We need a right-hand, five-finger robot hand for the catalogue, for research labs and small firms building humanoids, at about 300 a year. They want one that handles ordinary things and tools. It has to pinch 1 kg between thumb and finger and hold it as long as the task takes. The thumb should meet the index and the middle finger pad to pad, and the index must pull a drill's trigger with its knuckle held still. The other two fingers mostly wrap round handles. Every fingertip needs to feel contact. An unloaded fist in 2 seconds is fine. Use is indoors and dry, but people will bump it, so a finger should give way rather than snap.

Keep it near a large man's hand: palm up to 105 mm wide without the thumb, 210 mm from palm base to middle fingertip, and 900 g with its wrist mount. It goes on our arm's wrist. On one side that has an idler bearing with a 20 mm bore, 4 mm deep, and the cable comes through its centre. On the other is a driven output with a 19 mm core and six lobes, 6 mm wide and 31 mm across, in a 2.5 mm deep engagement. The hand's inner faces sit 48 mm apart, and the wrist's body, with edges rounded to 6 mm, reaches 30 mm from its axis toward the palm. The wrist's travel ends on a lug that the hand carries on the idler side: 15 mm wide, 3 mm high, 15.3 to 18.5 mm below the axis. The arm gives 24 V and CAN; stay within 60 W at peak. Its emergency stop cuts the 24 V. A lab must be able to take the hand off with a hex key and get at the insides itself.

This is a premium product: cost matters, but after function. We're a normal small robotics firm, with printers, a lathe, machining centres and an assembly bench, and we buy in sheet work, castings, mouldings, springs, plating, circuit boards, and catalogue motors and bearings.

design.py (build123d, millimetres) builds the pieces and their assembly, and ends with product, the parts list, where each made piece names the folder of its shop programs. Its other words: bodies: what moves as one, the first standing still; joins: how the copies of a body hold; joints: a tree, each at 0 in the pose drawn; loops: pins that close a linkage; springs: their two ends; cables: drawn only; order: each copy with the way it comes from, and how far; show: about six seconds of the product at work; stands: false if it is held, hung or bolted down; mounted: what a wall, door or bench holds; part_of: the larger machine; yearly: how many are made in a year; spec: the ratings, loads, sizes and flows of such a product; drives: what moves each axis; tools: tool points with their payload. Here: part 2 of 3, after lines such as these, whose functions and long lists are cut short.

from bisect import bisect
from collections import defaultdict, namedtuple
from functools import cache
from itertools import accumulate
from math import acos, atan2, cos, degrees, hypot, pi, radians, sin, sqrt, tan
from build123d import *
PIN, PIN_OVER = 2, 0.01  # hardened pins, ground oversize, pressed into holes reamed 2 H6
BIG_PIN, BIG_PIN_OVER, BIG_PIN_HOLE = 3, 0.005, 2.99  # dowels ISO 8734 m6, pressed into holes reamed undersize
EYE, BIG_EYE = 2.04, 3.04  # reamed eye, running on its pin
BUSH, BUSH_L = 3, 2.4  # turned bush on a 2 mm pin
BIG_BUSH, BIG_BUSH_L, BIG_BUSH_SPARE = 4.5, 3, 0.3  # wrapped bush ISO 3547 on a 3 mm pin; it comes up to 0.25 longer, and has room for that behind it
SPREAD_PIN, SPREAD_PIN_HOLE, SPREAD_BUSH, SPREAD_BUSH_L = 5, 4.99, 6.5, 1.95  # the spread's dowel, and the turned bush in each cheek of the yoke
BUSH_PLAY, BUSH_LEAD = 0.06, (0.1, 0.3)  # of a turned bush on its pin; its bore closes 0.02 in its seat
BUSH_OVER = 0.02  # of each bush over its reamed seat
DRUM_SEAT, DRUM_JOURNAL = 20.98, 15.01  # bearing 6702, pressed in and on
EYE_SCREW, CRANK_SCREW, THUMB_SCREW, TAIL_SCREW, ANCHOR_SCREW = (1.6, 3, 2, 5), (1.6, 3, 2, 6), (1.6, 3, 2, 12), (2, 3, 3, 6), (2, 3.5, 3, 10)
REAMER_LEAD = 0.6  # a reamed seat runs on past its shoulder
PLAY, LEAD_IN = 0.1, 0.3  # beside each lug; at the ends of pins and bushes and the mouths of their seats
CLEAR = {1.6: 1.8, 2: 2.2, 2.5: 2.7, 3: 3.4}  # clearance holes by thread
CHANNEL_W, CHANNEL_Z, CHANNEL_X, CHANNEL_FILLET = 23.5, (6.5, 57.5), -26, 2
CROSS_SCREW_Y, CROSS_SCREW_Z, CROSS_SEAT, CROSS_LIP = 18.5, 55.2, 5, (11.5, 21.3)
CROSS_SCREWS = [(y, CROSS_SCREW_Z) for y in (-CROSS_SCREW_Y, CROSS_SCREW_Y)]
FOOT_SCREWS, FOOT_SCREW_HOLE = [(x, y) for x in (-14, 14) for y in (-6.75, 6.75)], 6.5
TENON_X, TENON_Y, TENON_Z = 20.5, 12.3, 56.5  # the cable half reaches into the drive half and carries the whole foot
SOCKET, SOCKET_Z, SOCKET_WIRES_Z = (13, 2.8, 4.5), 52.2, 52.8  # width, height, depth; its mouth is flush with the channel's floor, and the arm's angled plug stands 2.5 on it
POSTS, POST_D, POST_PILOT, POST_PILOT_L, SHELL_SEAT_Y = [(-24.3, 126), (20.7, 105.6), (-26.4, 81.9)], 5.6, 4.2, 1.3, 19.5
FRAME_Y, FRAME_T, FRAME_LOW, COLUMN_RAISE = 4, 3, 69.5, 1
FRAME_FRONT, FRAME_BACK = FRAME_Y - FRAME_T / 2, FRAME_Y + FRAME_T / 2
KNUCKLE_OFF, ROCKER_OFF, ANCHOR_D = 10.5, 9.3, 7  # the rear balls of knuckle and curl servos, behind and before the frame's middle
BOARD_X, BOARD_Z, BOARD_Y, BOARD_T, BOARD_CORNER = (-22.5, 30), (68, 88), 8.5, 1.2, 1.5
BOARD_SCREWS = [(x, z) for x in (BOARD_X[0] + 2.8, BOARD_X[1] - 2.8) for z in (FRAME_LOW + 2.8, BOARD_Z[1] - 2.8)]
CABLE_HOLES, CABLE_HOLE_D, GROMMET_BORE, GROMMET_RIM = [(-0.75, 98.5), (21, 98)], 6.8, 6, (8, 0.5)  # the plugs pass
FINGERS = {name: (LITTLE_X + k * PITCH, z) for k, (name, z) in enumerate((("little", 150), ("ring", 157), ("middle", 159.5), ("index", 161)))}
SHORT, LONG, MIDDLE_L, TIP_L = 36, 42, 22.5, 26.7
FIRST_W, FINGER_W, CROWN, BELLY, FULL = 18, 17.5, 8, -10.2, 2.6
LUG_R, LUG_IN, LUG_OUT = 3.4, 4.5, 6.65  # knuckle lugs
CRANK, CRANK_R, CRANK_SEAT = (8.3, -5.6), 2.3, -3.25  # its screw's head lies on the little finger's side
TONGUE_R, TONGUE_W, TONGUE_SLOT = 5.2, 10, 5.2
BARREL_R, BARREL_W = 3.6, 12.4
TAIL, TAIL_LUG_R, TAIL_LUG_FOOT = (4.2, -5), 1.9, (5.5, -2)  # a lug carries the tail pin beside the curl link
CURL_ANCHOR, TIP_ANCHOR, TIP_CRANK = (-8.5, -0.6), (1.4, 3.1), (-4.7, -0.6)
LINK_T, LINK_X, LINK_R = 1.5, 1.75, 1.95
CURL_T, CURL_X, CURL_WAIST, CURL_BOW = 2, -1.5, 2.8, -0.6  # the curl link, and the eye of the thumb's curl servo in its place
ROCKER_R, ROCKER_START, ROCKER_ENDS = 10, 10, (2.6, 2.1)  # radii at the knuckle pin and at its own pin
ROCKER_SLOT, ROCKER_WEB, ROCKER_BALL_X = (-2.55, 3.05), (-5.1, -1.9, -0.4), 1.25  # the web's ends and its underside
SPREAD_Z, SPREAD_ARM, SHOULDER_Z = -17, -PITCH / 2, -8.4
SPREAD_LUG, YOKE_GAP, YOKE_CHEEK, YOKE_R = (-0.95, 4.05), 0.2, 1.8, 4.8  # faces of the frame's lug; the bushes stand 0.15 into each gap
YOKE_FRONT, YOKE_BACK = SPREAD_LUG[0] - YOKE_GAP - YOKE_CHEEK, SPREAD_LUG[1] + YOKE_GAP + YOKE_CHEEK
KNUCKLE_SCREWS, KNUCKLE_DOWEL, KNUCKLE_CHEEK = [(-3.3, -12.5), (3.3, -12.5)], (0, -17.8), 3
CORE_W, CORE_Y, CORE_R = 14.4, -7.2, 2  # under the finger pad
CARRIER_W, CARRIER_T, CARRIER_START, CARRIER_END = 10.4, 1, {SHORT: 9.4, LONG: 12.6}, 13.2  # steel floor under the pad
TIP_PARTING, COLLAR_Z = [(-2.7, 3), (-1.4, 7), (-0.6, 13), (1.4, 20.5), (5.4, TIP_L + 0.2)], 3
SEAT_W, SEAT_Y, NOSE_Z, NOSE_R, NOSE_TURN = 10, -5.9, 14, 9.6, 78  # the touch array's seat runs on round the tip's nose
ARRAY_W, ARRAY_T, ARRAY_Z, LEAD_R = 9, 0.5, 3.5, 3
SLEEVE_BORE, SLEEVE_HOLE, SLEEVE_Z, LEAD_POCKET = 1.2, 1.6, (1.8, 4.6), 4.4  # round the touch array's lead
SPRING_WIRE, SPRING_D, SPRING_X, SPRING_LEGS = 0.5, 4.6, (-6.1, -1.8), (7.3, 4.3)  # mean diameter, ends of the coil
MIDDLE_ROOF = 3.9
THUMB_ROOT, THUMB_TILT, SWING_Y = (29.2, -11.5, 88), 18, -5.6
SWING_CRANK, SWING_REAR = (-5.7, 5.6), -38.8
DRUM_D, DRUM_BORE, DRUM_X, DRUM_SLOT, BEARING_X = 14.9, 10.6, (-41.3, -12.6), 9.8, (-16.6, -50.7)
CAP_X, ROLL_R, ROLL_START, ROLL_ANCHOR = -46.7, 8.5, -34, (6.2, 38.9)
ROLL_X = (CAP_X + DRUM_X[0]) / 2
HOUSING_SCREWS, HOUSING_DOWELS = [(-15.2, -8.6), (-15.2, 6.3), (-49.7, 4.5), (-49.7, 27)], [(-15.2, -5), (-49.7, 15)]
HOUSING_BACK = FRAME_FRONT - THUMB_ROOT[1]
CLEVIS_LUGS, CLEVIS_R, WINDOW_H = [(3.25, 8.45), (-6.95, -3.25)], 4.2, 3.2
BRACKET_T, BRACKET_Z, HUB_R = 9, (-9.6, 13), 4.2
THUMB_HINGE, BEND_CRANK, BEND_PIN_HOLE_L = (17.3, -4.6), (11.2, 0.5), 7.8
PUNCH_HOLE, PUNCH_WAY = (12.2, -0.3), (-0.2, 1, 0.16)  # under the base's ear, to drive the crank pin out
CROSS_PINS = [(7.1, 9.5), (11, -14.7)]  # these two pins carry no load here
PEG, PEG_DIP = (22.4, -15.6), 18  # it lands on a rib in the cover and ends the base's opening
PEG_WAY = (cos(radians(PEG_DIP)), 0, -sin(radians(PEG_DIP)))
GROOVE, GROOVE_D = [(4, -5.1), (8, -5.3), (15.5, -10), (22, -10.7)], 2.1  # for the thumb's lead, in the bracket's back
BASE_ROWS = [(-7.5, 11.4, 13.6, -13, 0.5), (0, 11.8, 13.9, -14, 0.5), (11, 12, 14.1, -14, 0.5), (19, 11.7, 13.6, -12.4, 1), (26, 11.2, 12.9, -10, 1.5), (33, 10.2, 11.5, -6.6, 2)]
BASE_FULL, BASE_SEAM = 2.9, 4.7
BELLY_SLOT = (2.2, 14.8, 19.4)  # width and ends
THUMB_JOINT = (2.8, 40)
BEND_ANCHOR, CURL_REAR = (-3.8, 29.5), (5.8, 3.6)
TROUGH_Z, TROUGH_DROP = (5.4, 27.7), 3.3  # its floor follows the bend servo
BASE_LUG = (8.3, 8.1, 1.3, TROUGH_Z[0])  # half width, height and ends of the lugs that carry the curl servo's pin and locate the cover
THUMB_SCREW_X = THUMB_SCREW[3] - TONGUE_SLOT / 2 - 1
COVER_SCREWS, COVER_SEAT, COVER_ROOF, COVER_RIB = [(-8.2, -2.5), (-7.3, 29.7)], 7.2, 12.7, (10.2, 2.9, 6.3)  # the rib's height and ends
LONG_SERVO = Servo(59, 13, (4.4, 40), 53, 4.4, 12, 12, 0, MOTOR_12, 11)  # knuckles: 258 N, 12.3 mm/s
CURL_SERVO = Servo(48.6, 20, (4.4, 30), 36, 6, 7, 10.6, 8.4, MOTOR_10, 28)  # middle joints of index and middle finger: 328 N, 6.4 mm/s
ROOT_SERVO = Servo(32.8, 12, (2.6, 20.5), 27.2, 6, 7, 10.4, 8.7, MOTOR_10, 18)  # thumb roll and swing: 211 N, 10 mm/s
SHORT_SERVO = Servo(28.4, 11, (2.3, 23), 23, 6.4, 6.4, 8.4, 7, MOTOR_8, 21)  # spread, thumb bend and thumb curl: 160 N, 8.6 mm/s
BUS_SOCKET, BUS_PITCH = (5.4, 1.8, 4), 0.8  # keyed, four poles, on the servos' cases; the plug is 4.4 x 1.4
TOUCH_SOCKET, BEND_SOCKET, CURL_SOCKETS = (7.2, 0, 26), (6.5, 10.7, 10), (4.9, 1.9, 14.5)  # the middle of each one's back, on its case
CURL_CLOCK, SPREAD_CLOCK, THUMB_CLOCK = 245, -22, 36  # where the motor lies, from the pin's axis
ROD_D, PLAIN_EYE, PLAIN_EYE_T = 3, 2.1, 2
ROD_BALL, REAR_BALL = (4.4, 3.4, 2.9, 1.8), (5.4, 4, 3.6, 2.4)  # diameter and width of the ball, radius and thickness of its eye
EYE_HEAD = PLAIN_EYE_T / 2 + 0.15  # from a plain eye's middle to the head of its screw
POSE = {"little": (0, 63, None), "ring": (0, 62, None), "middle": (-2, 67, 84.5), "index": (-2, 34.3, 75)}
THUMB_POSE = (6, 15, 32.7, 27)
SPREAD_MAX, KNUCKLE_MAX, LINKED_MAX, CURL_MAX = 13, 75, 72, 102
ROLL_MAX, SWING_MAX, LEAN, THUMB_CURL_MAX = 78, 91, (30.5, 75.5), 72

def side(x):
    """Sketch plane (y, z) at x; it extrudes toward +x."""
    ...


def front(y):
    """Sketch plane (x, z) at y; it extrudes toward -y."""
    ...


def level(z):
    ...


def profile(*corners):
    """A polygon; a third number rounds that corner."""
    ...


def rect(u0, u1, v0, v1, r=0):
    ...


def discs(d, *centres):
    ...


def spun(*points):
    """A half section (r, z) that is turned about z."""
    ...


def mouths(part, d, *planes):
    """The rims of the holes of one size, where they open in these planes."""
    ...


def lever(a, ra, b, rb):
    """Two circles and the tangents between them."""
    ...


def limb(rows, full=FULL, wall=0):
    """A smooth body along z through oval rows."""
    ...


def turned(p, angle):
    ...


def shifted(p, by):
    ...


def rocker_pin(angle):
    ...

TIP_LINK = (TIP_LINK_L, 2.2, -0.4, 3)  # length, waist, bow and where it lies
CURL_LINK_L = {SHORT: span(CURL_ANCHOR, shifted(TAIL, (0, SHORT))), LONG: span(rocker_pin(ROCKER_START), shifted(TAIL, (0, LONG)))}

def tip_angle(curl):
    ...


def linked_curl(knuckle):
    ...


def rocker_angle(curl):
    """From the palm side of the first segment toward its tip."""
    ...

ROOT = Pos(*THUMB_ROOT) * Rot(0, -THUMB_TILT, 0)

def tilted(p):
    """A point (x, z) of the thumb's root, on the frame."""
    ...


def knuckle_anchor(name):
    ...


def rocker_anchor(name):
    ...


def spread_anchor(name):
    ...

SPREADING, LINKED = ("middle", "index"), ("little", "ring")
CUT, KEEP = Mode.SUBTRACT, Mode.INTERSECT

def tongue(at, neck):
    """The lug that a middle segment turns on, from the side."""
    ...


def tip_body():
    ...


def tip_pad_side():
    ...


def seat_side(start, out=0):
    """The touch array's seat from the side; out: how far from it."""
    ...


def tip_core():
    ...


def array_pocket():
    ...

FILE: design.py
@cache
def make_tip_segment():
    spring_room, half = SPRING_D + SPRING_WIRE + 0.4, BARREL_W / 2
    with BuildPart() as tip:
        add(tip_body())
        with BuildSketch(side(0)):  # clear of the middle segment's cheeks
            add(profile((9, -1), (9, 2), (0, 2.1), (-2.1, 3.2), (-6, 0.9), (-11, 0.9), (-11, -1)))
            Circle(BARREL_R + 0.3)
        extrude(amount=10, both=True, mode=CUT)
        extrude(side(0) * tip_pad_side(), 10, both=True, mode=CUT)
        extrude(tip_core(), SEAT_W / 2, both=True)
        extrude(side(0) * (lever((0, 0), BARREL_R, TIP_CRANK, 2) + profile((BARREL_R, 0), (BARREL_R, 4.5), (-1, 4.5), (-2.6, COLLAR_Z), (-6, 2.5), (-6.6, 1.5), (-6.6, -0.2))), half, both=True)
        extrude(side(LINK_X) * rect(-8, 5, -5, SLEEVE_Z[0]), LINK_T / 2 + PLAY, both=True, mode=CUT)
        # Room for the spring: its coil, the leg on the crank pin and the leg under the middle segment's roof
        extrude(side(SPRING_X[1] + PLAY) * (discs(spring_room, (0, 0)) + profile((0, 0), (-2, 1.9), (-3.6, 0.9, 1.6), (-8, 0.9), (-8, -5), (0, -5))), -6, mode=CUT)
        extrude(side(SPRING_X[0] + SPRING_WIRE + PLAY) * rect(0, 5, -5, 0.4), -2, mode=CUT)
        extrude(side(0) * (discs(BUSH, (0, 0)) + discs(PIN, TIP_CRANK)), half, both=True, mode=CUT)
        chamfer(mouths(tip, BUSH, side(half), side(SPRING_X[1] + PLAY)), LEAD_IN)
        # The array's chip lies over this pocket, its cells beyond it on solid metal
        extrude(front(LEAD_R + 1) * rect(LINK_X - LEAD_POCKET / 2, LINK_X + LEAD_POCKET / 2, SLEEVE_Z[1], SLEEVE_Z[1] + LEAD_POCKET, 2.1), 11, mode=CUT)
        extrude(discs(SLEEVE_HOLE, (LINK_X, LEAD_R)), 7, mode=CUT)
    return tip.part


@cache
def make_tip_pad():
    with BuildPart() as pad:
        add(tip_body())
        extrude(side(0) * tip_pad_side(), 10, both=True, mode=KEEP)
        extrude(tip_core(), SEAT_W / 2, both=True, mode=CUT)
        extrude(array_pocket(), ARRAY_W / 2, both=True, mode=CUT)
    return pad.part


def link_outline(length, waist, bow, at):
    """Two eyes and a shank; the bow takes it round a pin."""
    return discs(2 * LINK_R, (0, 0), (length, 0)) + profile((0, -waist / 2), (at, bow - waist / 2), (length, -waist / 2), (length, waist / 2), (at, bow + waist / 2), (0, waist / 2))


def curl_link(size):
    return CURL_LINK_L[size], CURL_WAIST, CURL_BOW, CURL_LINK_L[size] - 3


@cache
def make_link(thick, length, *shank):
    with BuildPart() as link:
        extrude(link_outline(length, *shank), thick)
        extrude(discs(EYE, (0, 0), (length, 0)), thick, mode=CUT)
    return link.part


def make_tip_link():
    return make_link(LINK_T, *TIP_LINK)


def make_long_curl_link():
    """The curl links are of bronze, so that each eye is its own bush on the hardened pin."""
    return make_link(CURL_T, *curl_link(LONG))


def make_short_curl_link():
    return make_link(CURL_T, *curl_link(SHORT))


@cache
def make_rocker():
    """Two cheeks and a web in one piece, which runs on the knuckle pin. Its arm lies along -y; the curl servo's rod passes under the web, the fingertip's lead behind it."""
    half, (hub, end), (web_start, web_end, web_z), tip = LUG_IN - PLAY, ROCKER_ENDS, ROCKER_WEB, rocker_pin(0)
    with BuildPart() as rocker:
        extrude(side(0) * lever((0, 0), hub, tip, end), half, both=True)
        extrude(rect(*ROCKER_SLOT, -20, web_start, 1.6) + rect(*ROCKER_SLOT, web_end, 10, 1.6), 5, both=True, mode=CUT)
        extrude(level(web_z) * rect(*ROCKER_SLOT, -20, 10), -5, mode=CUT)
        extrude(side(0) * (discs(BIG_EYE, (0, 0)) + discs(PIN, tip)), half, both=True, mode=CUT)
        chamfer([*mouths(rocker, BIG_EYE, side(half), side(-half)), *mouths(rocker, PIN, side(-half))], LEAD_IN)
    return rocker.part


JOINT_BUSH, YOKE_BUSH, CHEEK_BUSH = (PIN, BUSH, BUSH_L), (BIG_PIN, BIG_BUSH, LUG_OUT - LUG_IN), (SPREAD_PIN, SPREAD_BUSH, SPREAD_BUSH_L)  # pin, seat, length


def make_bush(pin, seat, length):
    bore, outside, (lead, lead_l) = (pin + BUSH_PLAY) / 2, (seat + BUSH_OVER) / 2, BUSH_LEAD
    with BuildPart() as bush:
        revolve(spun((bore, 0), (outside, 0), (outside, length - lead_l), (outside - lead, length), (bore, length)), Axis.Z)
    return bush.part


def make_joint_bush():
    return make_bush(*JOINT_BUSH)


def make_yoke_bush():
    return make_bush(*YOKE_BUSH)


def make_spread_bush():
    return make_bush(*CHEEK_BUSH)


# ---- Thumb

@cache
def make_thumb_housing():
    (nose, tail), (anchor_y, anchor_z) = BEARING_X, ROLL_ANCHOR
    wall, top = tail - 1, anchor_z + 2.2
    with BuildPart() as housing:
        extrude(side(nose - 1.2) * (discs(23.4, (0, 0)) + rect(0, HOUSING_BACK, -11.7, 11.7)), 5.2)
        extrude(side(tail) * (discs(9.6, (0, 0)) + rect(0, HOUSING_BACK, -4.8, 4.8)), BIG_BUSH_L)
        extrude(side(wall) * rect(7.5, HOUSING_BACK, -4.8, top), tail + BIG_BUSH_L - wall)
        extrude(front(HOUSING_BACK) * profile((wall, 10.5), (nose, 10.5), (nose, 11.7), (nose - 4, 15), (wall, 15)), 2.5)
        extrude(side(tail + BIG_BUSH_L) * (discs(4.4, ROLL_ANCHOR) + rect(anchor_y, HOUSING_BACK, anchor_z - 2.2, top)), ROLL_X + 3 - tail - BIG_BUSH_L)  # clevis for the roll servo's eye
        extrude(side(ROLL_X) * rect(0, anchor_y + 2.6, 30, 45), PLAIN_EYE_T / 2 + 0.05, both=True, mode=CUT)
        extrude(side(nose) * discs(DRUM_SEAT, (0, 0)), 5, mode=CUT)
        extrude(side(nose - 2) * discs(19, (0, 0)), 3, mode=CUT)
        extrude(side(tail) * discs(BIG_BUSH, (0, 0)), BIG_BUSH_L, mode=CUT)
        extrude(side(ROLL_X) * discs(PIN, ROLL_ANCHOR), 5, both=True, mode=CUT)
        extrude(front(HOUSING_BACK) * discs(2, *HOUSING_SCREWS), 4.3, mode=CUT)  # M2
        extrude(front(HOUSING_BACK) * discs(PIN, *HOUSING_DOWELS), 3.1, mode=CUT)
        chamfer([*mouths(housing, DRUM_SEAT, side(nose + 4)), *mouths(housing, BIG_BUSH, side(tail)), *mouths(housing, PIN, side(ROLL_X + 3), front(HOUSING_BACK))], LEAD_IN)
    return housing.part


@cache
def make_thumb_drum():
    pivot, (rear, shoulder), bottom, top = (0, SWING_Y), DRUM_X, CLEVIS_LUGS[1][0], CLEVIS_LUGS[0][1]
    with BuildPart() as drum:
        extrude(side(rear) * discs(DRUM_D, (0, 0)), shoulder - rear)
        chamfer(drum.edges().sort_by(Axis.X)[0], 0.4)
        extrude(side(BEARING_X[0]) * discs(DRUM_JOURNAL, (0, 0)), shoulder - BEARING_X[0])
        extrude(side(shoulder) * discs(16.8, (0, 0)), 1.4)
        extrude(side(shoulder + 1.4) * profile((SWING_Y - CLEVIS_R, bottom, 1), (5, bottom), (5, top), (SWING_Y - CLEVIS_R, top, 3)), 3.4)
        for low, high in CLEVIS_LUGS:
            extrude(level(low) * (discs(2 * CLEVIS_R, pivot) + profile((-8, SWING_Y - CLEVIS_R), (0, SWING_Y - CLEVIS_R), (0, SWING_Y + CLEVIS_R), (-5.6, SWING_Y + CLEVIS_R, 4), (-8, 2))), high - low)
        extrude(side(rear) * discs(DRUM_BORE, (0, 0)), -10 - rear, mode=CUT)
        chamfer(mouths(drum, DRUM_BORE, side(rear)), LEAD_IN)
        extrude(side(-11) * rect(-5.5, 8, CLEVIS_LUGS[1][1], CLEVIS_LUGS[0][0], 2.1), 6, mode=CUT)
        extrude(side(-11) * rect(SWING_Y + CLEVIS_R, 8, -10, 0, 2.1), 8, mode=CUT)  # the thumb's lead comes out here
        extrude(discs(BIG_BUSH, pivot) + discs(PIN, (SWING_REAR, 0)), 10, both=True, mode=CUT)
        chamfer(mouths(drum, BIG_BUSH, level(top), level(bottom)), LEAD_IN)
        extrude(front(0) * rect(rear - 5, BEARING_X[0] - 1.3, -DRUM_SLOT / 2, DRUM_SLOT / 2, 2.1), -10, mode=CUT)  # for the swing servo's motor
    return drum.part


@cache
def make_roll_crank():  # its arm lies along y
    with BuildPart() as crank:
        extrude(side(DRUM_X[0]) * discs(DRUM_BORE - 0.04, (0, 0)), 4.8)
        chamfer(crank.edges().sort_by(Axis.X)[-1], LEAD_IN)
        extrude(side(CAP_X) * lever((0, 0), 6.5, (ROLL_R, 0), 2.3), DRUM_X[0] - CAP_X)
        extrude(side(CAP_X) * discs(5.4, (0, 0)), BEARING_X[1] + BIG_BUSH_L + BIG_BUSH_SPARE - CAP_X)
        extrude(side(ROLL_X) * (rect(2.6, 12, -8, 8) + rect(0.8, 12, 3.4, 8)), 1.6, both=True, mode=CUT)
        slot = Plane.XY.rotated((-ROLL_START, 0, 0))
        extrude(slot * rect(DRUM_X[0], -28, -8, 8), PLAIN_EYE_T / 2 + 0.05, both=True, mode=CUT)
        extrude(slot * rect(DRUM_X[0], -28, 2.8, 8), 8, both=True, mode=CUT)  # clear of the swing servo's motor
        extrude(slot * discs(PIN, (SWING_REAR, 0)), 8, both=True, mode=CUT)
        extrude(side(CAP_X - 1) * discs(PIN, (ROLL_R, 0)), 8, mode=CUT)
        extrude(side(BEARING_X[1] - PLAY) * discs(BIG_PIN, (0, 0)), TAIL_SCREW[3], mode=CUT)  # the screw's shoulder bears here, not its thread
        extrude(side(CAP_X) * discs(2, (0, 0)), DRUM_X[0] - CAP_X, mode=CUT)  # M2
    return crank.part


@cache
def make_thumb_bracket():
    (low, high), half, (hub_x, hub_z) = BRACKET_Z, BRACKET_T / 2, THUMB_HINGE
    with BuildPart() as bracket:
        with BuildSketch(front(0)):
            add(profile((-7.5, high), (8, high, 2), (13, 5), (hub_x, hub_z), (hub_x + HUB_R - 0.2, hub_z), (19.7, -9, 4), (19.6, -14.6, 1), (10.2, -17.8, 3), (7.6, -13), (7.6, low, 1.6), (-CLEVIS_R, low), (-CLEVIS_R, 8.55), (-7.5, 8.55)))
            add(profile((13, 5), (hub_x + 2.6, hub_z + 3), (hub_x, hub_z)))
            add(discs(2 * HUB_R, THUMB_HINGE))
        extrude(amount=half, both=True)
        extrude(level(low - 1) * (rect(-8, 0, -6, 6) - discs(2 * half, (0, 0))), 8.55 - low + 1, mode=CUT)
        extrude(level(CLEVIS_LUGS[1][1]) * lever((0, 0), half - 0.3, SWING_CRANK, 2.2), CLEVIS_LUGS[0][0] - CLEVIS_LUGS[1][1])
        for z0, z1 in CLEVIS_LUGS:
            extrude(front(0) * rect(-12, CLEVIS_R + 0.9, z0 - PLAY, z1 + PLAY, 1.1), 9, both=True, mode=CUT)
        extrude(front(0) * rect(-12, 8.1, -WINDOW_H / 2, WINDOW_H / 2, 1.55), 9, both=True, mode=CUT)
        extrude(front(-half) * rect(2, 10.5, -6.6, -4.5, 1.02), -2.5, mode=CUT)
        extrude(level(BEND_CRANK[1] - 2.4) * rect(BEND_CRANK[0] - 2.6, 26, -1.6, 1.6, 1.55), 16, mode=CUT)  # for the bend servo's rod
        extrude(level(-12.4) * rect(3, 14, -1.6, 0.6, 1.05), -8, mode=CUT)  # forked ear
        extrude(discs(BIG_PIN_HOLE, (0, 0)), 14, both=True, mode=CUT)
        extrude(discs(PIN, SWING_CRANK), 3.2, both=True, mode=CUT)
        extrude(front(0) * (discs(BIG_BUSH, THUMB_HINGE) + discs(PIN, *CROSS_PINS)), half, both=True, mode=CUT)
        blind = front(half) * Pos(*BEND_CRANK)
        revolve(blind * spun((0, 0), (PIN / 2, 0), (PIN / 2, BEND_PIN_HOLE_L), (0, BEND_PIN_HOLE_L + 0.35)), Axis(blind), mode=CUT)  # to the drill's point
        chamfer([*mouths(bracket, BIG_BUSH, front(half), front(-half)), *mouths(bracket, BIG_PIN_HOLE, level(high)), *mouths(bracket, PIN, front(half))], LEAD_IN)
        with BuildSketch(front(half)):
            with BuildLine():
                FilletPolyline(*GROOVE, radius=8)
            trace(line_width=GROOVE_D)
        extrude(amount=1.6, mode=CUT)
        extrude(Plane((PUNCH_HOLE[0], -half, PUNCH_HOLE[1]), z_dir=PUNCH_WAY) * discs(1, (0, 0)), 3.8, both=True, mode=CUT)
        extrude(Plane((PEG[0], 0, PEG[1]), z_dir=PEG_WAY) * discs(PIN, (0, 0)), -6.5, mode=CUT)
    return bracket.part


@cache
def base_body():
    with BuildPart() as body:
        add(limb(BASE_ROWS, BASE_FULL))
        outline = profile((15, -1.4), (9, -5.6), (BASE_SEAM, -6.5), (-7.4, -7.4, 7), (-7.1, 6, 1.6), (-16, 11.6), (-16, 26), (-5.6, 31.8), (BASE_SEAM, 32.5), (15, 32.2))
        extrude(side(0) * outline, 13, both=True, mode=KEEP)
    return body.part


def trough_section():
    """Round the two servos, each with its motor turned toward the middle."""
    (u, v), barrel, motor = turned((SHORT_SERVO.beside, 0), THUMB_CLOCK), SHORT_SERVO.barrel / 2 + 0.35, SHORT_SERVO.motor / 2 + 0.25
    low = BEND_ANCHOR[0] - 0.3
    left, right = (-u, low + v), (CURL_X + u, 2.6)
    return lever((0, low), barrel, left, motor) + lever((0, low), barrel, right, motor) + profile(left, (left[0] - motor, left[1]), (left[0] - motor, 14), (right[0] + motor, 14), (right[0] + motor, right[1]), right, (0, low))

@cache
def make_thumb_base():
    gap, (start, end), (slot, *slot_ends) = BRACKET_T / 2 + PLAY, TROUGH_Z, BELLY_SLOT
    with BuildPart() as base:
        add(base_body())
        split(bisect_by=front(BASE_SEAM), keep=Keep.TOP)
        extrude(side(0) * (tongue(THUMB_JOINT, 7.3) + profile((0, 38), (-2, 38), (-6.2, 31.5), (-6.2, 28), (BASE_SEAM, 28), (BASE_SEAM, 36))), TONGUE_W / 2, both=True)
        extrude(front(BASE_LUG[1]) * rect(-BASE_LUG[0], BASE_LUG[0], *BASE_LUG[2:], 1.6), BASE_LUG[1] - BASE_SEAM)
        with BuildPart(mode=CUT) as trough:
            extrude(level(end) * trough_section(), hypot(end - start, TROUGH_DROP), dir=(0, -TROUGH_DROP, start - end))
            fillet(trough.faces().filter_by(Plane.XY).edges().filter_by_position(Axis.Y, -20, 10), 2.05)
        extrude(side(0) * rect(-16, 12, -9, 7), gap, both=True, mode=CUT)
        extrude(side(0) * rect(-6.2, 12, 26, 47), TONGUE_SLOT / 2, both=True, mode=CUT)
        extrude(front(-11.8) * rect(-slot / 2, slot / 2, *slot_ends, 1.05), 4, mode=CUT)
        extrude(side(0) * (discs(BIG_PIN_HOLE, (0, 0)) + discs(BUSH, THUMB_JOINT)), 13, both=True, mode=CUT)
        chamfer(mouths(base, BUSH, side(TONGUE_W / 2), side(-TONGUE_W / 2)), LEAD_IN)
        extrude(side(0) * discs(EYE, shifted(TIP_ANCHOR, THUMB_JOINT), CURL_REAR), 9, both=True, mode=CUT)  # the middle segment and the cover keep these pins in
        extrude(side(0) * discs(4.4, (-8.9, 1)), -13, mode=CUT)  # way in for the bend servo's pin
        extrude(side(THUMB_SCREW_X) * discs(PIN, BEND_ANCHOR), -THUMB_SCREW[3] - REAMER_LEAD, mode=CUT)  # the screw's shoulder bears in both cheeks
        extrude(side(THUMB_SCREW_X) * discs(3.4, BEND_ANCHOR), 6, mode=CUT)
        extrude(side(0) * discs(1.6, BEND_ANCHOR), -13, mode=CUT)  # M1.6
        extrude(front(BASE_SEAM) * discs(1.6, *COVER_SCREWS), 3.6, mode=CUT)  # M1.6
    return base.part


@cache
def make_thumb_cover():
    wide, start, end, (rib, *rib_ends) = BASE_LUG[0] + 0.05, BASE_LUG[2] - 0.05, BASE_LUG[3], COVER_RIB
    with BuildPart() as cover:
        add(base_body())
        split(bisect_by=front(BASE_SEAM), keep=Keep.BOTTOM)
        with BuildPart(mode=CUT):
            add(limb(BASE_ROWS, BASE_FULL, 1))
            extrude(front(0) * profile((-5.8, -9), (5.6, -9), (5.6, start), (wide, start, 1.6), (wide, end), (9.1, end + 1.5), (9.1, 27.8, 1.6), (5.6, 27.8), (5.6, 36),
                                       (-4.8, 36), (-4.8, 27.2), (-wide, 27.2, 2.1), (-wide, start, 1.6), (-5.8, start)), -COVER_ROOF, mode=KEEP)
            extrude(front(rib) * rect(-1.5, 1.5, *rib_ends, 0.3), -6, mode=CUT)  # the bracket's peg lands on it
        extrude(front(16) * discs(CLEAR[1.6], *COVER_SCREWS), 12, mode=CUT)
        extrude(front(16) * discs(3.2, *COVER_SCREWS), 16 - COVER_SEAT, mode=CUT)
    return cover.part


# ---- Bought parts

def servo_eye(plane, ball, neck):
    """An eye at the origin, on a neck toward z."""
    _, _, radius, thick = ball or (0, 0, PLAIN_EYE, PLAIN_EYE_T)
    with BuildPart() as eye:
        extrude(plane * (discs(2 * radius, (0, 0)) + rect(-1.1, 1.1, *sorted((0, neck)))), thick / 2, both=True)
        if ball:
            Sphere(ball[0] / 2 + 0.015, mode=CUT)
        else:
            extrude(plane * discs(EYE, (0, 0)), thick, both=True, mode=CUT)
    return eye.part


def rod_end(servo):
    """Where the rod ends in its case when it is drawn in: 7 remain guided at full stroke."""
    return servo.end - servo.stroke - 7


def make_socket(wide, high, deep, pitch, corner=0.3):  # its mouth faces +z
    with BuildPart() as socket:
        extrude(rect(-wide / 2, wide / 2, -high / 2, high / 2, corner), deep)
        extrude(level(deep) * (rect(-1.9 * pitch, 1.9 * pitch, -0.28 * high, 0.2 * high) + rect(-pitch / 2, pitch / 2, 0, 0.36 * high)), -0.6 * deep, mode=CUT)  # keyed
        extrude(level(0.3 * deep) * discs(0.3 * pitch, *[(pitch * (k - 1.5), 0) for k in range(4)]), 0.5 * deep)
    return socket.part


def bus_socket(back, facing, mouth=1):
    """On a servo's case, with its broad side toward this angle and its mouth toward the rod or the rear."""
    return Plane(back, x_dir=(*turned((0, -mouth), facing), 0), z_dir=(0, 0, mouth)).location * make_socket(*BUS_SOCKET, BUS_PITCH)


def make_long_servo_case():
    """Motor 12 x 18, gearhead, thrust bearing and screw in line; driver and stroke sensor lie round the screw."""
    (start, end), r, guide = LONG_SERVO.body, LONG_SERVO.barrel / 2, LONG_SERVO.guide / 2
    seams = [p for z in (start + 2.4, start + 20.4) for p in ((r, z), (r - 0.2, z), (r - 0.2, z + 0.4), (r, z + 0.4))]
    with BuildPart() as case:
        revolve(spun((0, start), (r - 1.5, start), (r, start + 1.5), *seams, (r, end - 7), (r - 0.7, end - 6.3), (r - 0.7, end), (guide, end + 3), (guide, LONG_SERVO.end), (0, LONG_SERVO.end)), Axis.Z)
        extrude(level(TOUCH_SOCKET[2]) * rect(r - 1.5, TOUCH_SOCKET[0] - 0.7, -2, 2), BUS_SOCKET[2])
        add(bus_socket(TOUCH_SOCKET, 0))  # it passes the bus on to the fingertip
        add(servo_eye(front(0), REAR_BALL, start))
        extrude(level(rod_end(LONG_SERVO) - 0.3) * discs(ROD_D + 0.06, (0, 0)), 30, mode=CUT)
    return case.part


def folded_case(servo, clock, ball=None, overhang=0, sockets=()):
    """The motor lies beside the screw and drives it through spur gears; driver and stroke sensor lie between the two."""
    (start, end), motor = servo.body, turned((servo.beside, 0), clock)
    with BuildPart() as case:
        extrude(level(start) * lever((0, 0), servo.barrel / 2, motor, servo.motor / 2), end - start)
        chamfer(case.edges().group_by(Axis.Z)[-1] + ([] if overhang else case.edges().group_by(Axis.Z)[0]), 1)
        if overhang:
            extrude(level(start) * discs(servo.motor - 0.4, motor), -overhang)
        if servo.end > end:
            extrude(level(end - 1) * discs(servo.guide, (0, 0)), servo.end - end + 1)
        add([servo_eye(front(0) if ball else side(0), ball, start), *sockets])
        extrude(level(rod_end(servo) - 0.3) * discs(ROD_D + 0.06, (0, 0)), 40, mode=CUT)
    return case.part


def make_curl_servo_case():
    return folded_case(CURL_SERVO, CURL_CLOCK, REAR_BALL)


def make_root_servo_case():
    return folded_case(ROOT_SERVO, 90, overhang=3.5)


def make_short_servo_case():
    return folded_case(SHORT_SERVO, SPREAD_CLOCK)


def make_thumb_bend_servo_case():
    """The lead from the swing servo plugs into the socket on its motor."""
    return folded_case(SHORT_SERVO, THUMB_CLOCK, sockets=[bus_socket(BEND_SOCKET, 0)])


def make_thumb_curl_servo_case():
    """Two sockets lie back to back on its flank, for the bend servo's lead and the touch array's."""
    return folded_case(SHORT_SERVO, -THUMB_CLOCK, sockets=[bus_socket(CURL_SOCKETS, 98 - THUMB_CLOCK, mouth) for mouth in (-1, 1)])


def servo_rod(servo, ball=None, neck=3.4):
    with BuildPart() as rod:
        extrude(level(-neck) * discs(ROD_D, (0, 0)), neck + rod_end(servo) - servo.drawn_in)
        add(servo_eye(side(0), ball, -neck))
    return rod.part


def servo_ball(size, bore):
    with BuildPart() as ball:
        Sphere(size[0] / 2)
        Box(size[0], size[0], size[1], mode=KEEP)
        Cylinder(bore / 2, size[0], mode=CUT)
    return ball.part


def make_ring(bore, outside, width, lead=LEAD_IN):
    """A bush, a sleeve or a bearing's ring, standing on z = 0."""
    with BuildPart() as ring:
        a, b = bore / 2, outside / 2
        revolve(spun((a, 0), (b - lead, 0), (b, lead), (b, width - lead), (b - lead, width), (a, width)), Axis.Z)
    return ring.part


def make_pin(d, length):
    """A dowel, standing on z = 0."""
    with BuildPart() as pin:
        extrude(discs(d + (PIN_OVER if d == PIN else BIG_PIN_OVER), (0, 0)), length)
        chamfer(pin.edges().filter_by(GeomType.CIRCLE), LEAD_IN)
    return pin.part


def make_screw(d, length, shoulder_d=0, shoulder=0):
    """ISO 4762; with a shoulder above its thread, a precision shoulder screw."""
    head, high, key = {2: (3.2, 1.4, 1.3), 3: (5, 2, 2)}[shoulder_d] if shoulder else {1.6: (3, 1.6, 1.5), 2: (3.8, 2, 1.5), 2.5: (4.5, 2.5, 2), 3: (5.5, 3, 2.5)}[d]
    with BuildPart() as screw:
        extrude(discs(head, (0, 0)), high)
        chamfer(screw.edges().sort_by(Axis.Z)[-1], 0.08 * d)
        extrude(discs(d, (0, 0)), -length - shoulder)
        chamfer(screw.edges().sort_by(Axis.Z)[0], 0.12 * d)
        if shoulder:
            extrude(discs(shoulder_d - 0.02, (0, 0)), -shoulder)
        with BuildSketch(level(high)):
            RegularPolygon(key / 2, 6, major_radius=False)
        extrude(amount=-0.55 * high, mode=CUT)
    return screw.part


def make_grommet():
    a, b, rim, high = GROMMET_BORE / 2, CABLE_HOLE_D / 2, GROMMET_RIM[0] / 2, GROMMET_RIM[1]
    with BuildPart() as grommet:
        revolve(spun((a, -high, 0.3), (rim, -high), (rim, 0), (b, 0), (b, FRAME_T), (b + 0.3, FRAME_T), (b - 0.1, FRAME_T + 0.8), (a, FRAME_T + 0.8)), Axis.Z)
    return grommet.part


def make_touch_array():  # a film
    with BuildPart() as array:
        extrude(side(0) * (seat_side(ARRAY_Z, ARRAY_T) - seat_side(0) - rect(1.2, 6, 0, 30)), ARRAY_W / 2, both=True)
    return array.part


def spring_legs(tip):
    """Root and end of each leg, with the end joint at this angle. Both are drawn 0.1 into what they press on: the middle segment's roof and the crank pin."""
    r, wire, (long, short) = SPRING_D / 2, SPRING_WIRE / 2 - 0.1, SPRING_LEGS
    roof = degrees(atan2(long, r) - acos((MIDDLE_ROOF - wire) / hypot(r, long))) - tip
    crank = degrees(atan2(TIP_CRANK[1], TIP_CRANK[0]) - acos((r + wire + PIN / 2) / hypot(*TIP_CRANK)))
    return [[(x, *turned((r, v), angle)) for v in (0, leg)] for x, angle, leg in ((SPRING_X[0] + SPRING_WIRE / 2, roof, -long), (SPRING_X[1] - SPRING_WIRE / 2, crank, short))]


def make_tip_spring(tip):
    with BuildPart() as spring:
        extrude(side(SPRING_X[0] - 0.02) * (discs(SPRING_D + SPRING_WIRE + 0.04, (0, 0)) - discs(SPRING_D - SPRING_WIRE - 0.04, (0, 0))), SPRING_X[1] - SPRING_X[0] + 0.04)
        for start, end in spring_legs(tip):
            extrude(Plane(start, z_dir=Vector(end) - Vector(start)) * discs(SPRING_WIRE, (0, 0)), (Vector(end) - Vector(start)).length)
    return spring.part


# ---- Where each copy stands, what it moves with, and how it goes in

places, bodies = defaultdict(list), defaultdict(list, palm=[])
joints, loops, joins, drives, springs, cables = [], [], [], [], [], []  # the ranges of links, rockers and servo mounts only bound what their loops allow
X, Y, Z = Vector(1, 0, 0), Vector(0, 1, 0), Vector(0, 0, 1)
ALONG_X, ALONG_Y = Rot(0, 90, 0), Rot(-90, 0, 0)


def at(place, x=0, y=0, z=0):
    return (place * Pos(x, y, z)).position


def way(place, v):
    return at(place, *v) - place.position


def put(piece, place, body="palm"):
    places[piece].append(place)
    bodies[body].append(name := f"{piece}-{len(places[piece])}")
    return name


def step(copies, come=None, travel=30, **more):
    return {"put": copies if isinstance(copies, list) else [copies], **({"from": come, "travel": travel} if come else {}), **more}


def group(name, steps, come, travel):
    return [{"group": name, "steps": steps}, step("@" + name, come, travel)]


def pin(d, length, place, body, *holders):
    name = put(f"Pin {d}x{length}", place * Pos(0, 0, -length / 2), body)
    joins.extend([name, holder, "press"] for holder in holders)
    return name


def bushes(piece, place, reach, body, holder, ends=(1, -1)):
    """One in each end of a bore along x."""
    steps = []
    for s in ends:
        name = put(piece, place * Pos(s * reach, 0, 0) * Rot(0, -90 * s, 0), body)
        joins.append([name, holder, "press"])
        steps.append(step(name, way(place, X) * s, 6))
    return steps


def hinge(name, on, moves, place, axis=X, **more):
    joints.append({"name": name, "type": "hinge", "on": on, "moves": moves, "at": place.position, "axis": way(place, axis), **more})


def flat_link(a, b, axis, thick):
    """The place of a flat piece whose eyes lie at a and toward b."""
    return Plane(a - axis * (thick / 2), x_dir=b - a, z_dir=axis).location


SERVOS = {"Long": LONG_SERVO, "Curl": CURL_SERVO, "Root": ROOT_SERVO, "Short": SHORT_SERVO}
BALLS = {"Long": ("Anchor ball", "Servo ball"), "Curl": ("Curl anchor ball", "Curl servo ball")}
frames, servos, tip_angles = {}, {}, {}


def servo(name, kind, on, rear, to, eye, axis, case=None):
    """A linear servo from its rear eye on one body to its rod's eye on another; axis is that of the rod's eye."""
    size, line, label = SERVOS[kind], (eye - rear).normalized(), name + " servo"
    place, out = Plane(rear, x_dir=axis - line * axis.dot(line), z_dir=line).location, (eye - rear).length - size.drawn_in
    copies = [put(f"{case or kind} servo case", place, label + " case"), put(f"{kind} servo rod", place * Pos(0, 0, size.drawn_in + out), label + " rod")]
    if kind in BALLS:
        copies += [put(BALLS[kind][0], Pos(rear) * ALONG_Y, on), put(BALLS[kind][1], Plane(eye, z_dir=axis).location, to)]
        joints.append({"name": label + " mount", "type": "ball", "on": on, "moves": label + " case", "at": rear, "axis": line, "range": [-10, 10]})
        loops.append({"between": [label + " rod", to], "type": "ball", "at": eye})
    else:
        hinge(label + " mount", on, label + " case", place, range=[-12, 12])
        loops.append({"between": [label + " rod", to], "at": eye, "axis": axis})
    joints.append({"name": label + " stroke", "type": "slide", "on": label + " case", "moves": label + " rod", "at": eye, "axis": line, "range": [-out, size.stroke - out]})
    servos[name] = place
    return copies


def drive(joint, copies, size, least, mean, **more):
    """The servo's lever about the joint, mm: torques hold at the least anywhere in the range, the speed without load at the mean."""
    drives.append({"joint": joint, "by": copies[:2], "rated": round(size.thrust * least / 1000, 2), "peak": round(size.peak * least / 1000, 2), "speed": round(degrees(size.speed / mean)), **more})


def digit_end(name, body, holder, joint, curl, **curl_range):
    """Middle segment, tip and tip link on the tongue of a first segment or of the thumb's base; joint is the unbent place of the middle joint."""
    tip_angles[name] = tip_angle(curl)
    middle_at = joint * Rot(curl, 0, 0)
    tip_at = middle_at * Pos(0, 0, MIDDLE_L) * Rot(tip_angles[name], 0, 0)
    axis, middle_body, tip_body, link_body = way(joint, X), name + " middle segment", name + " tip", name + " tip link"
    anchor, crank = at(joint, LINK_X, *TIP_ANCHOR), at(tip_at, LINK_X, *TIP_CRANK)
    link = put("Tip link", flat_link(anchor, crank, axis, LINK_T), link_body)
    middle, tip = put("Middle segment", middle_at, middle_body), put("Tip segment", tip_at, tip_body)
    array, pad = put("Touch array", tip_at, tip_body), put("Tip pad", tip_at, tip_body)
    sleeve = put("Lead sleeve", tip_at * Pos(LINK_X, LEAD_R, SLEEVE_Z[0]), tip_body)
    # The spring opens the end joint with 6 to 13 N mm, as a grip's load does, and holds the tip link's eyes on one flank against the tip's weight, 2 N mm.
    # Its wire works between 540 and 1180 MPa, under half its strength
    spring = put(f"{name.title()} tip spring", tip_at, tip_body)
    springs.append({"copy": spring, **{key: [on, at(tip_at, *end)] for key, on, (_, end) in zip(("from", "to"), (middle_body, tip_body), spring_legs(tip_angles[name]))}})
    inner_bush = put("Joint bush", tip_at * Pos(SPRING_X[1] + PLAY, 0, 0) * ALONG_X, tip_body)
    joins.extend([[array, tip, "glue"], [pad, tip, "glue"], [sleeve, tip, "glue"], [inner_bush, tip, "press"]])
    hinge(name + " middle joint", body, middle_body, joint, **curl_range)
    hinge(name + " end joint", middle_body, tip_body, tip_at, range=[tip_angle(curl + limit) - tip_angle(curl) + spare for limit, spare in zip(curl_range["range"], (-0.5, 0.5))])
    hinge(name + " tip link pivot", body, link_body, joint * Pos(LINK_X, *TIP_ANCHOR), range=[-110, 110])
    loops.append({"between": [link_body, tip_body], "at": crank, "axis": axis})
    in_tongue = bushes("Joint bush", joint, TONGUE_W / 2, body, holder)
    on_tongue = [step(link, way(middle_at, Z), 12), step(pin(2, TONGUE_W, joint * Pos(0, *TIP_ANCHOR) * ALONG_X, body), axis, 12)]
    tip_steps = [step(tip), *bushes("Joint bush", tip_at, BARREL_W / 2, tip_body, tip, (1,)), step(inner_bush, -axis, 10), step(sleeve, way(tip_at, -Z), 8),
                 step(array, way(tip_at, -Y), 10), step(pad, way(tip_at, -Y), 16), step(spring, -axis, 9)]
    come = axis * (-1 if name in LINKED else 1)
    # The middle segment slides over the tip link a little high, so that its lug clears the anchor pin, and is then set down
    over = way(middle_at, Y) * (1.6 if curl < 45 else 2.4)
    closing = [{"put": [middle], "path": [over, way(middle_at, Z) * 34]}, *group(name + " tip", tip_steps, way(middle_at, Z), 12),
               step(pin(2, 10, tip_at * Pos(0, *TIP_CRANK) * ALONG_X, tip_body, tip), come, 14, **({"aside": {middle: way(middle_at, Y) * 2}} if curl > 45 else {})),
               *[step(pin(2, length, middle_at * Pos(0, *p) * ALONG_X, middle_body, middle), come, (FINGER_W + length) / 2 + 0.1) for length, p in ((15, (0, 0)), (17, (0, MIDDLE_L)), (15, TAIL))]]
    frames[name] = (body, joint, middle_at, tip_at, pad)
    return in_tongue, on_tongue, closing, middle_at


frame = put("Frame", Pos())


def finger(name):
    """The steps that go before the palm shell, and those that follow it. Knuckle, first segment, links and curl servo are pinned together on the press; two screws free the knuckle servo."""
    (x, z), (spread, bend, curl), free = FINGERS[name], POSE[name], name in SPREADING
    length, size, curl = (LONG, "Long", curl) if free else (SHORT, "Short", linked_curl(bend))
    base = Pos(x, FRAME_Y, z + SPREAD_Z) * Rot(0, spread, 0) * Pos(0, 0, -SPREAD_Z)
    first_at, axis = base * Rot(bend, 0, 0), way(base, X)
    carrier, first_body, link_body = name + " yoke" if free else "palm", name + " first segment", name + " curl link"
    knuckle = put("Spread yoke" if free else "Fixed knuckle", base, carrier)
    first, pad = put(f"{size} first segment", first_at, first_body), put(f"{size} finger pad", first_at, first_body)
    floor = put(f"{size} pad carrier", first_at * Plane((0, CORE_Y - CARRIER_T, 0), x_dir=Z, z_dir=Y).location, first_body)
    joins.extend([[floor, first, "glue"], [pad, first, "glue"], [pad, floor, "glue"]])
    if free:
        hinge(name + " spread", "palm", carrier, base * Pos(0, 0, SPREAD_Z), Y, range=[-SPREAD_MAX - spread, SPREAD_MAX - spread])
    # In an empty hand the tips of ring and little finger land on the palm at about 65 degrees, before the knuckle's range ends
    hinge(name + " knuckle", carrier, first_body, base, range=[-bend, (KNUCKLE_MAX if free else LINKED_MAX) - bend])
    curl_range = {"range": [-curl, CURL_MAX - curl]} if free else {"range": [-curl - 1, CURL_MAX + 2 - curl]}
    in_tongue, on_tongue, closing, middle_at = digit_end(name, first_body, first, first_at * Pos(0, 0, length), curl, **curl_range)
    anchor = rocker_pin(rocker_angle(curl) - bend) if free else CURL_ANCHOR
    tail = at(middle_at, CURL_X, *TAIL)
    link = put(f"{size} curl link", flat_link(at(base, CURL_X, *anchor), tail, axis, CURL_T), link_body)
    rear_x, rear_z = knuckle_anchor(name)
    bender = servo(name + " knuckle", "Long", "palm", Vector(rear_x, FRAME_Y + KNUCKLE_OFF, rear_z), first_body, at(first_at, 0, *CRANK), axis * (-1 if name == "index" else 1))
    # The curl servo's thrust opens the knuckle. With that, 1 kg on the pad asks 212 of the knuckle servo's 258 N at the worst, and 170 at mid-range
    # In ring and little finger a stalled grip puts 440 N at most on the link, and bends the tail pin with 560 MPa
    drive(name + " knuckle", bender, LONG_SERVO, 7.8, 9.3)
    steps, before = [step(knuckle), *bushes("Yoke bush" if free else "Wrapped bush", base, LUG_OUT, carrier, knuckle)], []
    if free:
        rocker, rocker_at = name + " rocker", base * Rot(bend - rocker_angle(curl), 0, 0)
        hinge(rocker + " pivot", carrier, rocker, base, range=[-100, 100])
        fork = put("Rocker", rocker_at, rocker)
        u, w = rocker_anchor(name)
        pusher = servo(name + " curl", "Curl", "palm", Vector(u, FRAME_Y - ROCKER_OFF, w), rocker, at(base, ROCKER_BALL_X, *anchor), axis)
        # The lever grows to 7.9 in the fist; the controller lowers the thrust in step, to 95 N there, so that the joint never gets more than its peak torque.
        # The link then carries 242 N at most, 61 MPa in its eyes, and bends the tail pin with 310 MPa
        drive(name + " middle joint", pusher, CURL_SERVO, 1.83, 6, **{"with": name + " knuckle"})
        rocker_steps = [step(fork), step(link, way(rocker_at, -Y), 8), step(pusher, way(rocker_at, -Y), 8), step(pin(2, 8.5, rocker_at * Pos(0.15, *rocker_pin(0)) * ALONG_X, rocker, fork), -axis, 10)]
        steps += group(rocker, rocker_steps, -Y, 20)
        p, q = spread_anchor(name)
        spreader = servo(name + " spread", "Short", "palm", Vector(p, FRAME_Y, q), carrier, at(base, SPREAD_ARM, 0, SPREAD_Z), -Y)
        # On a bent finger the pad's lever about the spread pin falls from 100 to 15; the controller lowers the thrust in step, so that the pad presses sideways with 20 N at most.
        # That twists the pivot with 1.6 N m: 28 MPa in the two bushes, 7 apart, and 77 MPa in the frame's lug
        drive(name + " spread", spreader, SHORT_SERVO, 11.3, 11.6)
        for y, s in ((YOKE_FRONT, 1), (YOKE_BACK, -1)):  # each is pressed in against a gauge in the slot, and its faced end takes the thrust
            joins.append([bush := put("Spread bush", base * Pos(0, y, SPREAD_Z) * Rot(-90 * s, 0, 0), carrier), knuckle, "press"])
            steps.insert(1, step(bush, Y * -s, 5))
        before = [step(spreader, -Y, 16), step(put("Eye screw", Pos(p, FRAME_Y - EYE_HEAD, q) * Rot(90, 0, 0)), -Y, 18)]
        pivot = base * Pos(0, sum(SPREAD_LUG) / 2, SPREAD_Z)
        after = [step(pin(SPREAD_PIN, 9, pivot * ALONG_Y, "palm", frame), Y, 11), step(pin(2, 9, pivot * Pos(SPREAD_ARM, 0, 0) * ALONG_Y, carrier, knuckle), Y, 11),
                 step(put("Anchor screw", Pos(u, FRAME_Y - ROCKER_OFF - REAR_BALL[1] / 2, w) * Rot(90, 0, 0)), -Y, 16)]
    else:
        steps += [step(link, way(first_at, Z), 10), step(pin(2, 6, base * Pos(CURL_X, *anchor) * ALONG_X, carrier, knuckle), -axis, 8)]
        cheek = FRAME_FRONT - KNUCKLE_CHEEK
        after = [step(pin(3, 6, Pos(x + KNUCKLE_DOWEL[0], FRAME_FRONT, z + KNUCKLE_DOWEL[1]) * ALONG_Y, "palm", frame), -Y, 8),
                 step([put("Screw M2.5x6", Pos(x + u, cheek, z + w) * Rot(90, 0, 0)) for u, w in KNUCKLE_SCREWS], -Y, 8)]
    hinge(name + " curl link pivot", name + " rocker" if free else carrier, link_body, base * Pos(CURL_X, *anchor), range=[-100, 100])
    loops.append({"between": [link_body, name + " middle segment"], "at": tail, "axis": axis})
    steps += [*group(first_body, [step(first), *in_tongue], way(first_at, Y), 22), step(pin(3, 18, base * ALONG_X, first_body, first), axis, 20), *on_tongue,
              step(floor, way(first_at, -Y), 8), step(pad, way(first_at, -Y), 10)]
    after += [step(bender, Y, 15), step(put("Crank screw", first_at * Pos(CRANK_SEAT, *CRANK) * Rot(0, -90, 0), first_body), -axis, 11),
              step(put("Anchor screw", Pos(rear_x, FRAME_Y + KNUCKLE_OFF + REAR_BALL[1] / 2, rear_z) * ALONG_Y), Y, 16)]
    frames[name + " knuckle"] = (carrier, base, first_at)
    mount = {"put": [f"@{name} finger"], "path": [[0, 0, 10], [0, 0.7, 1], [0, 0, 62]]} if free else step(f"@{name} finger", Z, 65)
    return [*before, {"group": name + " finger", "steps": steps}, mount, *after], closing


def thumb():
    """The steps that go before the palm shell, and those that follow it."""
    roll, swing, lean, curl = THUMB_POSE
    drum_at = ROOT * Rot(roll, 0, 0)
    crank_at = drum_at * Rot(ROLL_START, 0, 0)
    bracket_at = drum_at * Pos(0, SWING_Y, 0) * Rot(0, 0, -swing)
    base_at = bracket_at * Pos(THUMB_HINGE[0], 0, THUMB_HINGE[1]) * Rot(0, lean, 0) * Rot(0, 0, -90)
    out, up, inward, axis = way(ROOT, X), way(drum_at, Z), way(drum_at, Y), way(base_at, X)
    housing, drum, crank = put("Thumb housing", ROOT), put("Thumb drum", drum_at, "thumb drum"), put("Roll crank", crank_at, "thumb drum")
    bracket, base, cover = put("Thumb bracket", bracket_at, "thumb bracket"), put("Thumb base", base_at, "thumb base"), put("Thumb cover", base_at, "thumb base")
    # Each range holds by itself; rolled and swung far at once, the thumb meets the heel of the palm
    hinge("thumb roll", "palm", "thumb drum", ROOT, range=[-roll, ROLL_MAX - roll])
    hinge("thumb swing", "thumb drum", "thumb bracket", bracket_at, -Z, range=[-swing, SWING_MAX - swing])
    hinge("thumb bend", "thumb bracket", "thumb base", base_at, range=[lean - LEAN[1], lean - LEAN[0]])
    rings = [put(f"Drum bearing {ring} ring", ROOT * Pos(BEARING_X[0], 0, 0) * ALONG_X, body) for ring, body in (("outer", "palm"), ("inner", "thumb drum"))]
    tail_bush = put("Wrapped bush", ROOT * Pos(BEARING_X[1], 0, 0) * ALONG_X)
    joins.extend([[rings[0], housing, "press"], [rings[1], drum, "press"], [tail_bush, housing, "press"]])
    roller = servo("thumb roll", "Root", "palm", at(ROOT, ROLL_X, *ROLL_ANCHOR), "thumb drum", at(crank_at, ROLL_X, ROLL_R), out)
    swinger = servo("thumb swing", "Root", "thumb drum", at(drum_at, SWING_REAR), "thumb bracket", at(bracket_at, *SWING_CRANK), -up)
    # 1 kg on the pad of the stretched thumb asks 1.02 N m of the roll and 0.95 of the swing
    drive("thumb roll", roller, ROOT_SERVO, 6.2, 7.8)
    drive("thumb swing", swinger, ROOT_SERVO, 5.6, 7.2)
    crank_steps = [step(crank), step(roller, way(ROOT, Y), 25), step(pin(2, 6, crank_at * Pos(ROLL_X, ROLL_R, 0) * ALONG_X, "thumb drum", crank), -out, 8)]
    bracket_steps = [step(bracket), *bushes("Wrapped bush", base_at, BRACKET_T / 2, "thumb bracket", bracket),
                     step([pin(2, 8, bracket_at * Pos(x, 0, z) * ALONG_Y, "thumb bracket", bracket) for x, z in CROSS_PINS], -axis, 10),
                     step(pin(2, 6, bracket_at * Plane((PEG[0], 0, PEG[1]), z_dir=PEG_WAY).location * Pos(0, 0, -3), "thumb bracket", bracket), way(bracket_at, PEG_WAY), 6)]
    drum_steps = [step(drum)]
    for (low, high), s in zip(CLEVIS_LUGS, (1, -1)):
        bush = put("Wrapped bush", drum_at * Pos(0, SWING_Y, (low + high - BIG_BUSH_L) / 2), "thumb drum")
        joins.append([bush, drum, "press"])
        drum_steps.append(step(bush, up * s, 8))
    root_steps = [step(housing), step([pin(2, 5, ROOT * Pos(x, HOUSING_BACK, z) * ALONG_Y, "palm", housing) for x, z in HOUSING_DOWELS], Y, 5), step(tail_bush, -out, 6),
                  {"put": swinger, "path": [inward * -5.6, out * 45]}, step(rings, out, 14), *group("roll crank", crank_steps, -inward, 30),
                  step(put("Tail screw", ROOT * Pos(BEARING_X[1] - PLAY, 0, 0) * Rot(0, -90, 0), "thumb drum"), -out, 12),
                  step(pin(2, 6, ROOT * Pos(ROLL_X, *ROLL_ANCHOR) * ALONG_X, "palm", housing), out, 12),
                  *group("drum", drum_steps, out, 45), step(pin(2, 14, drum_at * Pos(SWING_REAR, 0, 0), "thumb drum", drum, crank), -up, 16),
                  *group("bracket", bracket_steps, out, 20), step(pin(2, 6, bracket_at * Pos(*SWING_CRANK, 0), "thumb bracket", bracket), -up, 14),
                  step(pin(3, 22, bracket_at * Pos(0, 0, sum(BRACKET_Z) / 2), "thumb bracket", bracket), up, 24)]
    screws = [put("Screw M2x6", Pos(x, FRAME_BACK, z) * ALONG_Y) for x, z in map(tilted, HOUSING_SCREWS)]
    in_tongue, on_tongue, closing, middle_at = digit_end("thumb", "thumb base", base, base_at * Pos(0, *THUMB_JOINT), curl,
                                                         range=[-curl, THUMB_CURL_MAX - curl], after={"thumb bend": -25})
    bender = servo("thumb bend", "Short", "thumb base", at(base_at, 0, *BEND_ANCHOR), "thumb bracket", at(bracket_at, BEND_CRANK[0], 0, BEND_CRANK[1]), -axis, "Thumb bend")
    curler = servo("thumb curl", "Short", "thumb base", at(base_at, CURL_X, *CURL_REAR), "thumb middle segment", at(middle_at, CURL_X, *TAIL), axis, "Thumb curl")
    drive("thumb bend", bender, SHORT_SERVO, 6, 7.3)
    drive("thumb middle joint", curler, SHORT_SERVO, 4.4, 6)
    back = way(base_at, Y)
    base_steps = [step(base), *in_tongue, *on_tongue, step(bender, back, 25), step(put("Thumb screw", base_at * Pos(THUMB_SCREW_X, *BEND_ANCHOR) * ALONG_X, "thumb base"), axis, 18),
                  step(curler, back, 15), step(pin(2, 16, base_at * Pos(0, *CURL_REAR) * ALONG_X, "thumb base"), -axis, 20), *closing]
    last = [*group("thumb", base_steps, way(base_at, Z + Y * 0.4), 20), step(pin(3, 22, base_at * ALONG_X, "thumb base", base), axis, 24),
            step(pin(2, 6, bracket_at * Pos(BEND_CRANK[0], 0, BEND_CRANK[1]) * ALONG_Y, "thumb bracket", bracket), -axis, 9), step(cover, back, 12),
            step([put("Screw M1.6x5", base_at * Pos(x, COVER_SEAT, z) * ALONG_Y, "thumb base") for x, z in COVER_SCREWS], back, 12)]
    frames["thumb root"] = (drum_at, bracket_at, base_at)
    return [*group("thumb root", root_steps, -Y, 30), step(screws, Y, 8)], last


mounting, ends = zip(*[finger(name) for name in reversed(FINGERS)])
thumb_root, thumb_end = thumb()
BOARD_AT = Pos(0, BOARD_Y, 0) * ALONG_Y
palm_shell, palm_pad, cable_half = put("Palm shell", Pos()), put("Palm pad", Pos()), put("Fork cable half", Pos())
SOCKET_BACK = CHANNEL_X + SOCKET[2]
socket = put("Wrist socket", Plane((SOCKET_BACK, 0, SOCKET_Z), x_dir=-Y, z_dir=-X).location)
grommets = [put("Grommet", Pos(x, FRAME_FRONT, z) * ALONG_Y) for x, z in CABLE_HOLES]
joins += [[palm_pad, palm_shell, "glue"], [socket, cable_half, "glue"], *[[grommet, frame, "snap"] for grommet in grommets]]

# The board's plug goes through the fork's window and up its well first. The wrist socket follows its wires, which leave its back, and these are laid into the open slot.
# The leads of the palm are laid and plugged before its shell goes on. Each fingertip's lead is drawn through its finger, plug first, to the socket on the knuckle servo,
# which lies bare until the back shell goes on. The thumb's three sockets lie bare until its cover goes on.
# Every pin, bush and eye goes in with MoS2 grease, and each pressed pin with retaining compound in its last seat.
# The servos are zeroed by running each joint open at a tenth of its thrust: the middle segments land on the first segments, these on the yokes, and the yokes on the frame;
# the thumb's base lands on its peg, and roll and swing on their servos' end stops. The angle of each stop is measured once and stored.
# The hand goes onto the wrist's idler with its cable half; the drive half then closes on the wrist from the side, and the two cross screws alone hold it.
# With the hand open, three screws free both shells, and board, plugs and the servos of the palm lie bare.
# Every screw goes in with medium threadlocker, which the joins leave out
order = [step(frame), step(grommets, -Y, 6), *mounting[0], *thumb_root, *[s for steps in mounting[1:] for s in steps],
         step(put("Controller board", BOARD_AT), Y, 15), step([put("Screw M2x6", Pos(x, BOARD_Y + BOARD_T, z) * ALONG_Y) for x, z in BOARD_SCREWS], Y, 8),
         *group("fork", [step(cable_half), step(socket, -X, 14)], -Z, 10), step([put("Screw M3x10", Pos(x, y, TENON_Z) * Rot(180, 0, 0)) for x, y in FOOT_SCREWS], -Z, 20),
         *group("palm shell", [step(palm_shell), step(palm_pad, -Y, 5)], -Y, 60), *[s for k in (1, 0, 2, 3) for s in ends[k]], *thumb_end,
         step(put("Back shell", Pos()), Y, 30), step([put("Screw M2x20", Pos(x, SHELL_SEAT_Y, z) * ALONG_Y) for x, z in POSTS], Y, 25),
         step(put("Fork drive half", Pos()), X, 30), step([put("Screw M3x10", Pos(CROSS_SEAT, *p) * ALONG_X) for p in CROSS_SCREWS], X, 30)]

# ---- Cables
# Rails: the arm gives 24 V and CAN at the wrist socket, and 6 A or more into a short. Its stop button cuts the 24 V, and the grip then relaxes.
#   24 V, 2.5 A at most, 2.2 A of it for the servos: wrist socket (6 A) -> four wires AWG 22 -> J1 (6 A) -> fast fuse 3 A -> P-channel MOSFET 60 V, 30 milliohms, its gate clamped at 12 V, against reversed leads -> surge clamp -> J2 to J11, in the order of SOCKETS
#   3.3 V, 0.1 A: a step-down converter of its own on the 24 V -> processor, CAN and RS-485 drivers
# Each of J2 to J11 is keyed, bears 1 A a contact and has its own resettable fuse: 0.5 A, and 0.75 A for the thumb's swing. Each lead has four cores: 24 V, return, RS-485 A and B.
#   A TVS array under the sockets clamps A and B to the return, ahead of the RS-485 driver.
#   Knuckle servos take 0.29 A at most, curl and roll servos 0.2 A, spread servos 0.13 A, each from its own socket. Each holds its driver and senses its stroke and current.
#   The controller sends each its current limit for the pose, with every set point, and keeps the sum of all twelve within 2.2 A; a servo that hears nothing for 20 ms stops, at a quarter of its peak.
#   Each knuckle servo passes the bus on, through a fuse of 0.1 A, to the socket on its case; the fingertip's touch array plugs in there.
#   The swing servo's second lead plugs into the thumb's bend servo, that one's lead into the curl servo, and the thumb's touch array into the curl servo too: 0.46 A in all.
# The plugs of the servos pass the frame's grommets. The plugs of the touch arrays pierce their leads, and are pressed on once these are through the tips' sleeves.
SERVO_LEAD, TOUCH_LEAD, SUPPLY_WIRE = 1.4, 1, 1.3  # cores AWG 28, cores AWG 32, one wire AWG 22
OUTLETS = {  # place and direction on each servo's case
    "little knuckle": ((6, 0, 9), X), "ring knuckle": ((3, 3, 4.4), -Z), "middle knuckle": ((-3, 3, 4.4), -Z), "index knuckle": ((3, -3, 4.4), -Z),
    "middle curl": ((-3.5, -7.6, 4.4), -Z), "index curl": ((-3.5, -7.6, 4.4), -Z), "middle spread": ((-3.2, 0, 7), -X), "index spread": ((-3.2, 0, 7), -X),
    "thumb roll": ((5.2, 8.7, 8), X), "thumb swing": ((-5.2, 8.7, 5), -X)}
WAYS = {  # points in the palm, from each servo toward its socket
    "little knuckle": [(-18, 19.5, 88.5), (-14, 19, 82)],
    "ring knuckle": [(-7, 19.5, 88.5), (-5, 18.5, 82)],
    "middle knuckle": [(7.5, 19, 91.5), (11, 19, 82.5)],
    "index knuckle": [(23, 19.5, 90), (20.5, 19, 82.5)],
    "middle curl": [(3, -6.5, 99), (1.5, 1.5, 98.5), (2, 19.5, 93), (3, 19.5, 89)],
    "index curl": [(25.5, -6, 100), (23, 3, 97.5), (23, 14, 96), (14, 19, 87)],
    "middle spread": [(-2, 14.5, 112.5), (-9, 19.5, 94), (-10, 20, 91.5)],
    "index spread": [(23.5, 13.5, 116), (23.5, 19, 96), (22, 20, 92)],
    "thumb roll": [(-6.5, -3.5, 101.5), (-3.5, 0.5, 100), (-2.5, 20, 91.5), (-3, 19.5, 88.5)],
    "thumb swing": [(-8.5, -11, 94.5), (-8.5, -11.5, 98), (-3, -7.5, 104.5), (-0.5, 4.5, 98.5), (-0.5, 5.5, 98), (-0.5, 19, 89.5), (2.5, 19, 82)],  # its loop has 10 to spare; the roll takes 7
}


def cable(d, *points, finish="black rubber"):
    """Each point is a body and a place; its direction, unless given, follows from its neighbours."""
    through = []
    for k, (body, place, *heading) in enumerate(points):
        if not heading:
            before, after = place - points[k - 1][1], points[k + 1][1] - place
            heading = [before.normalized() * after.length + after.normalized() * before.length]
        through.append([body, place, heading[0].normalized()])
    cables.append({"d": d, "finish": finish, "through": through})


def on(body, place, point, *heading):
    return body, at(place, *point), *(way(place, v) for v in heading)


def on_servo(name, point, heading):
    return on(name + " servo case", servos[name], point, heading)
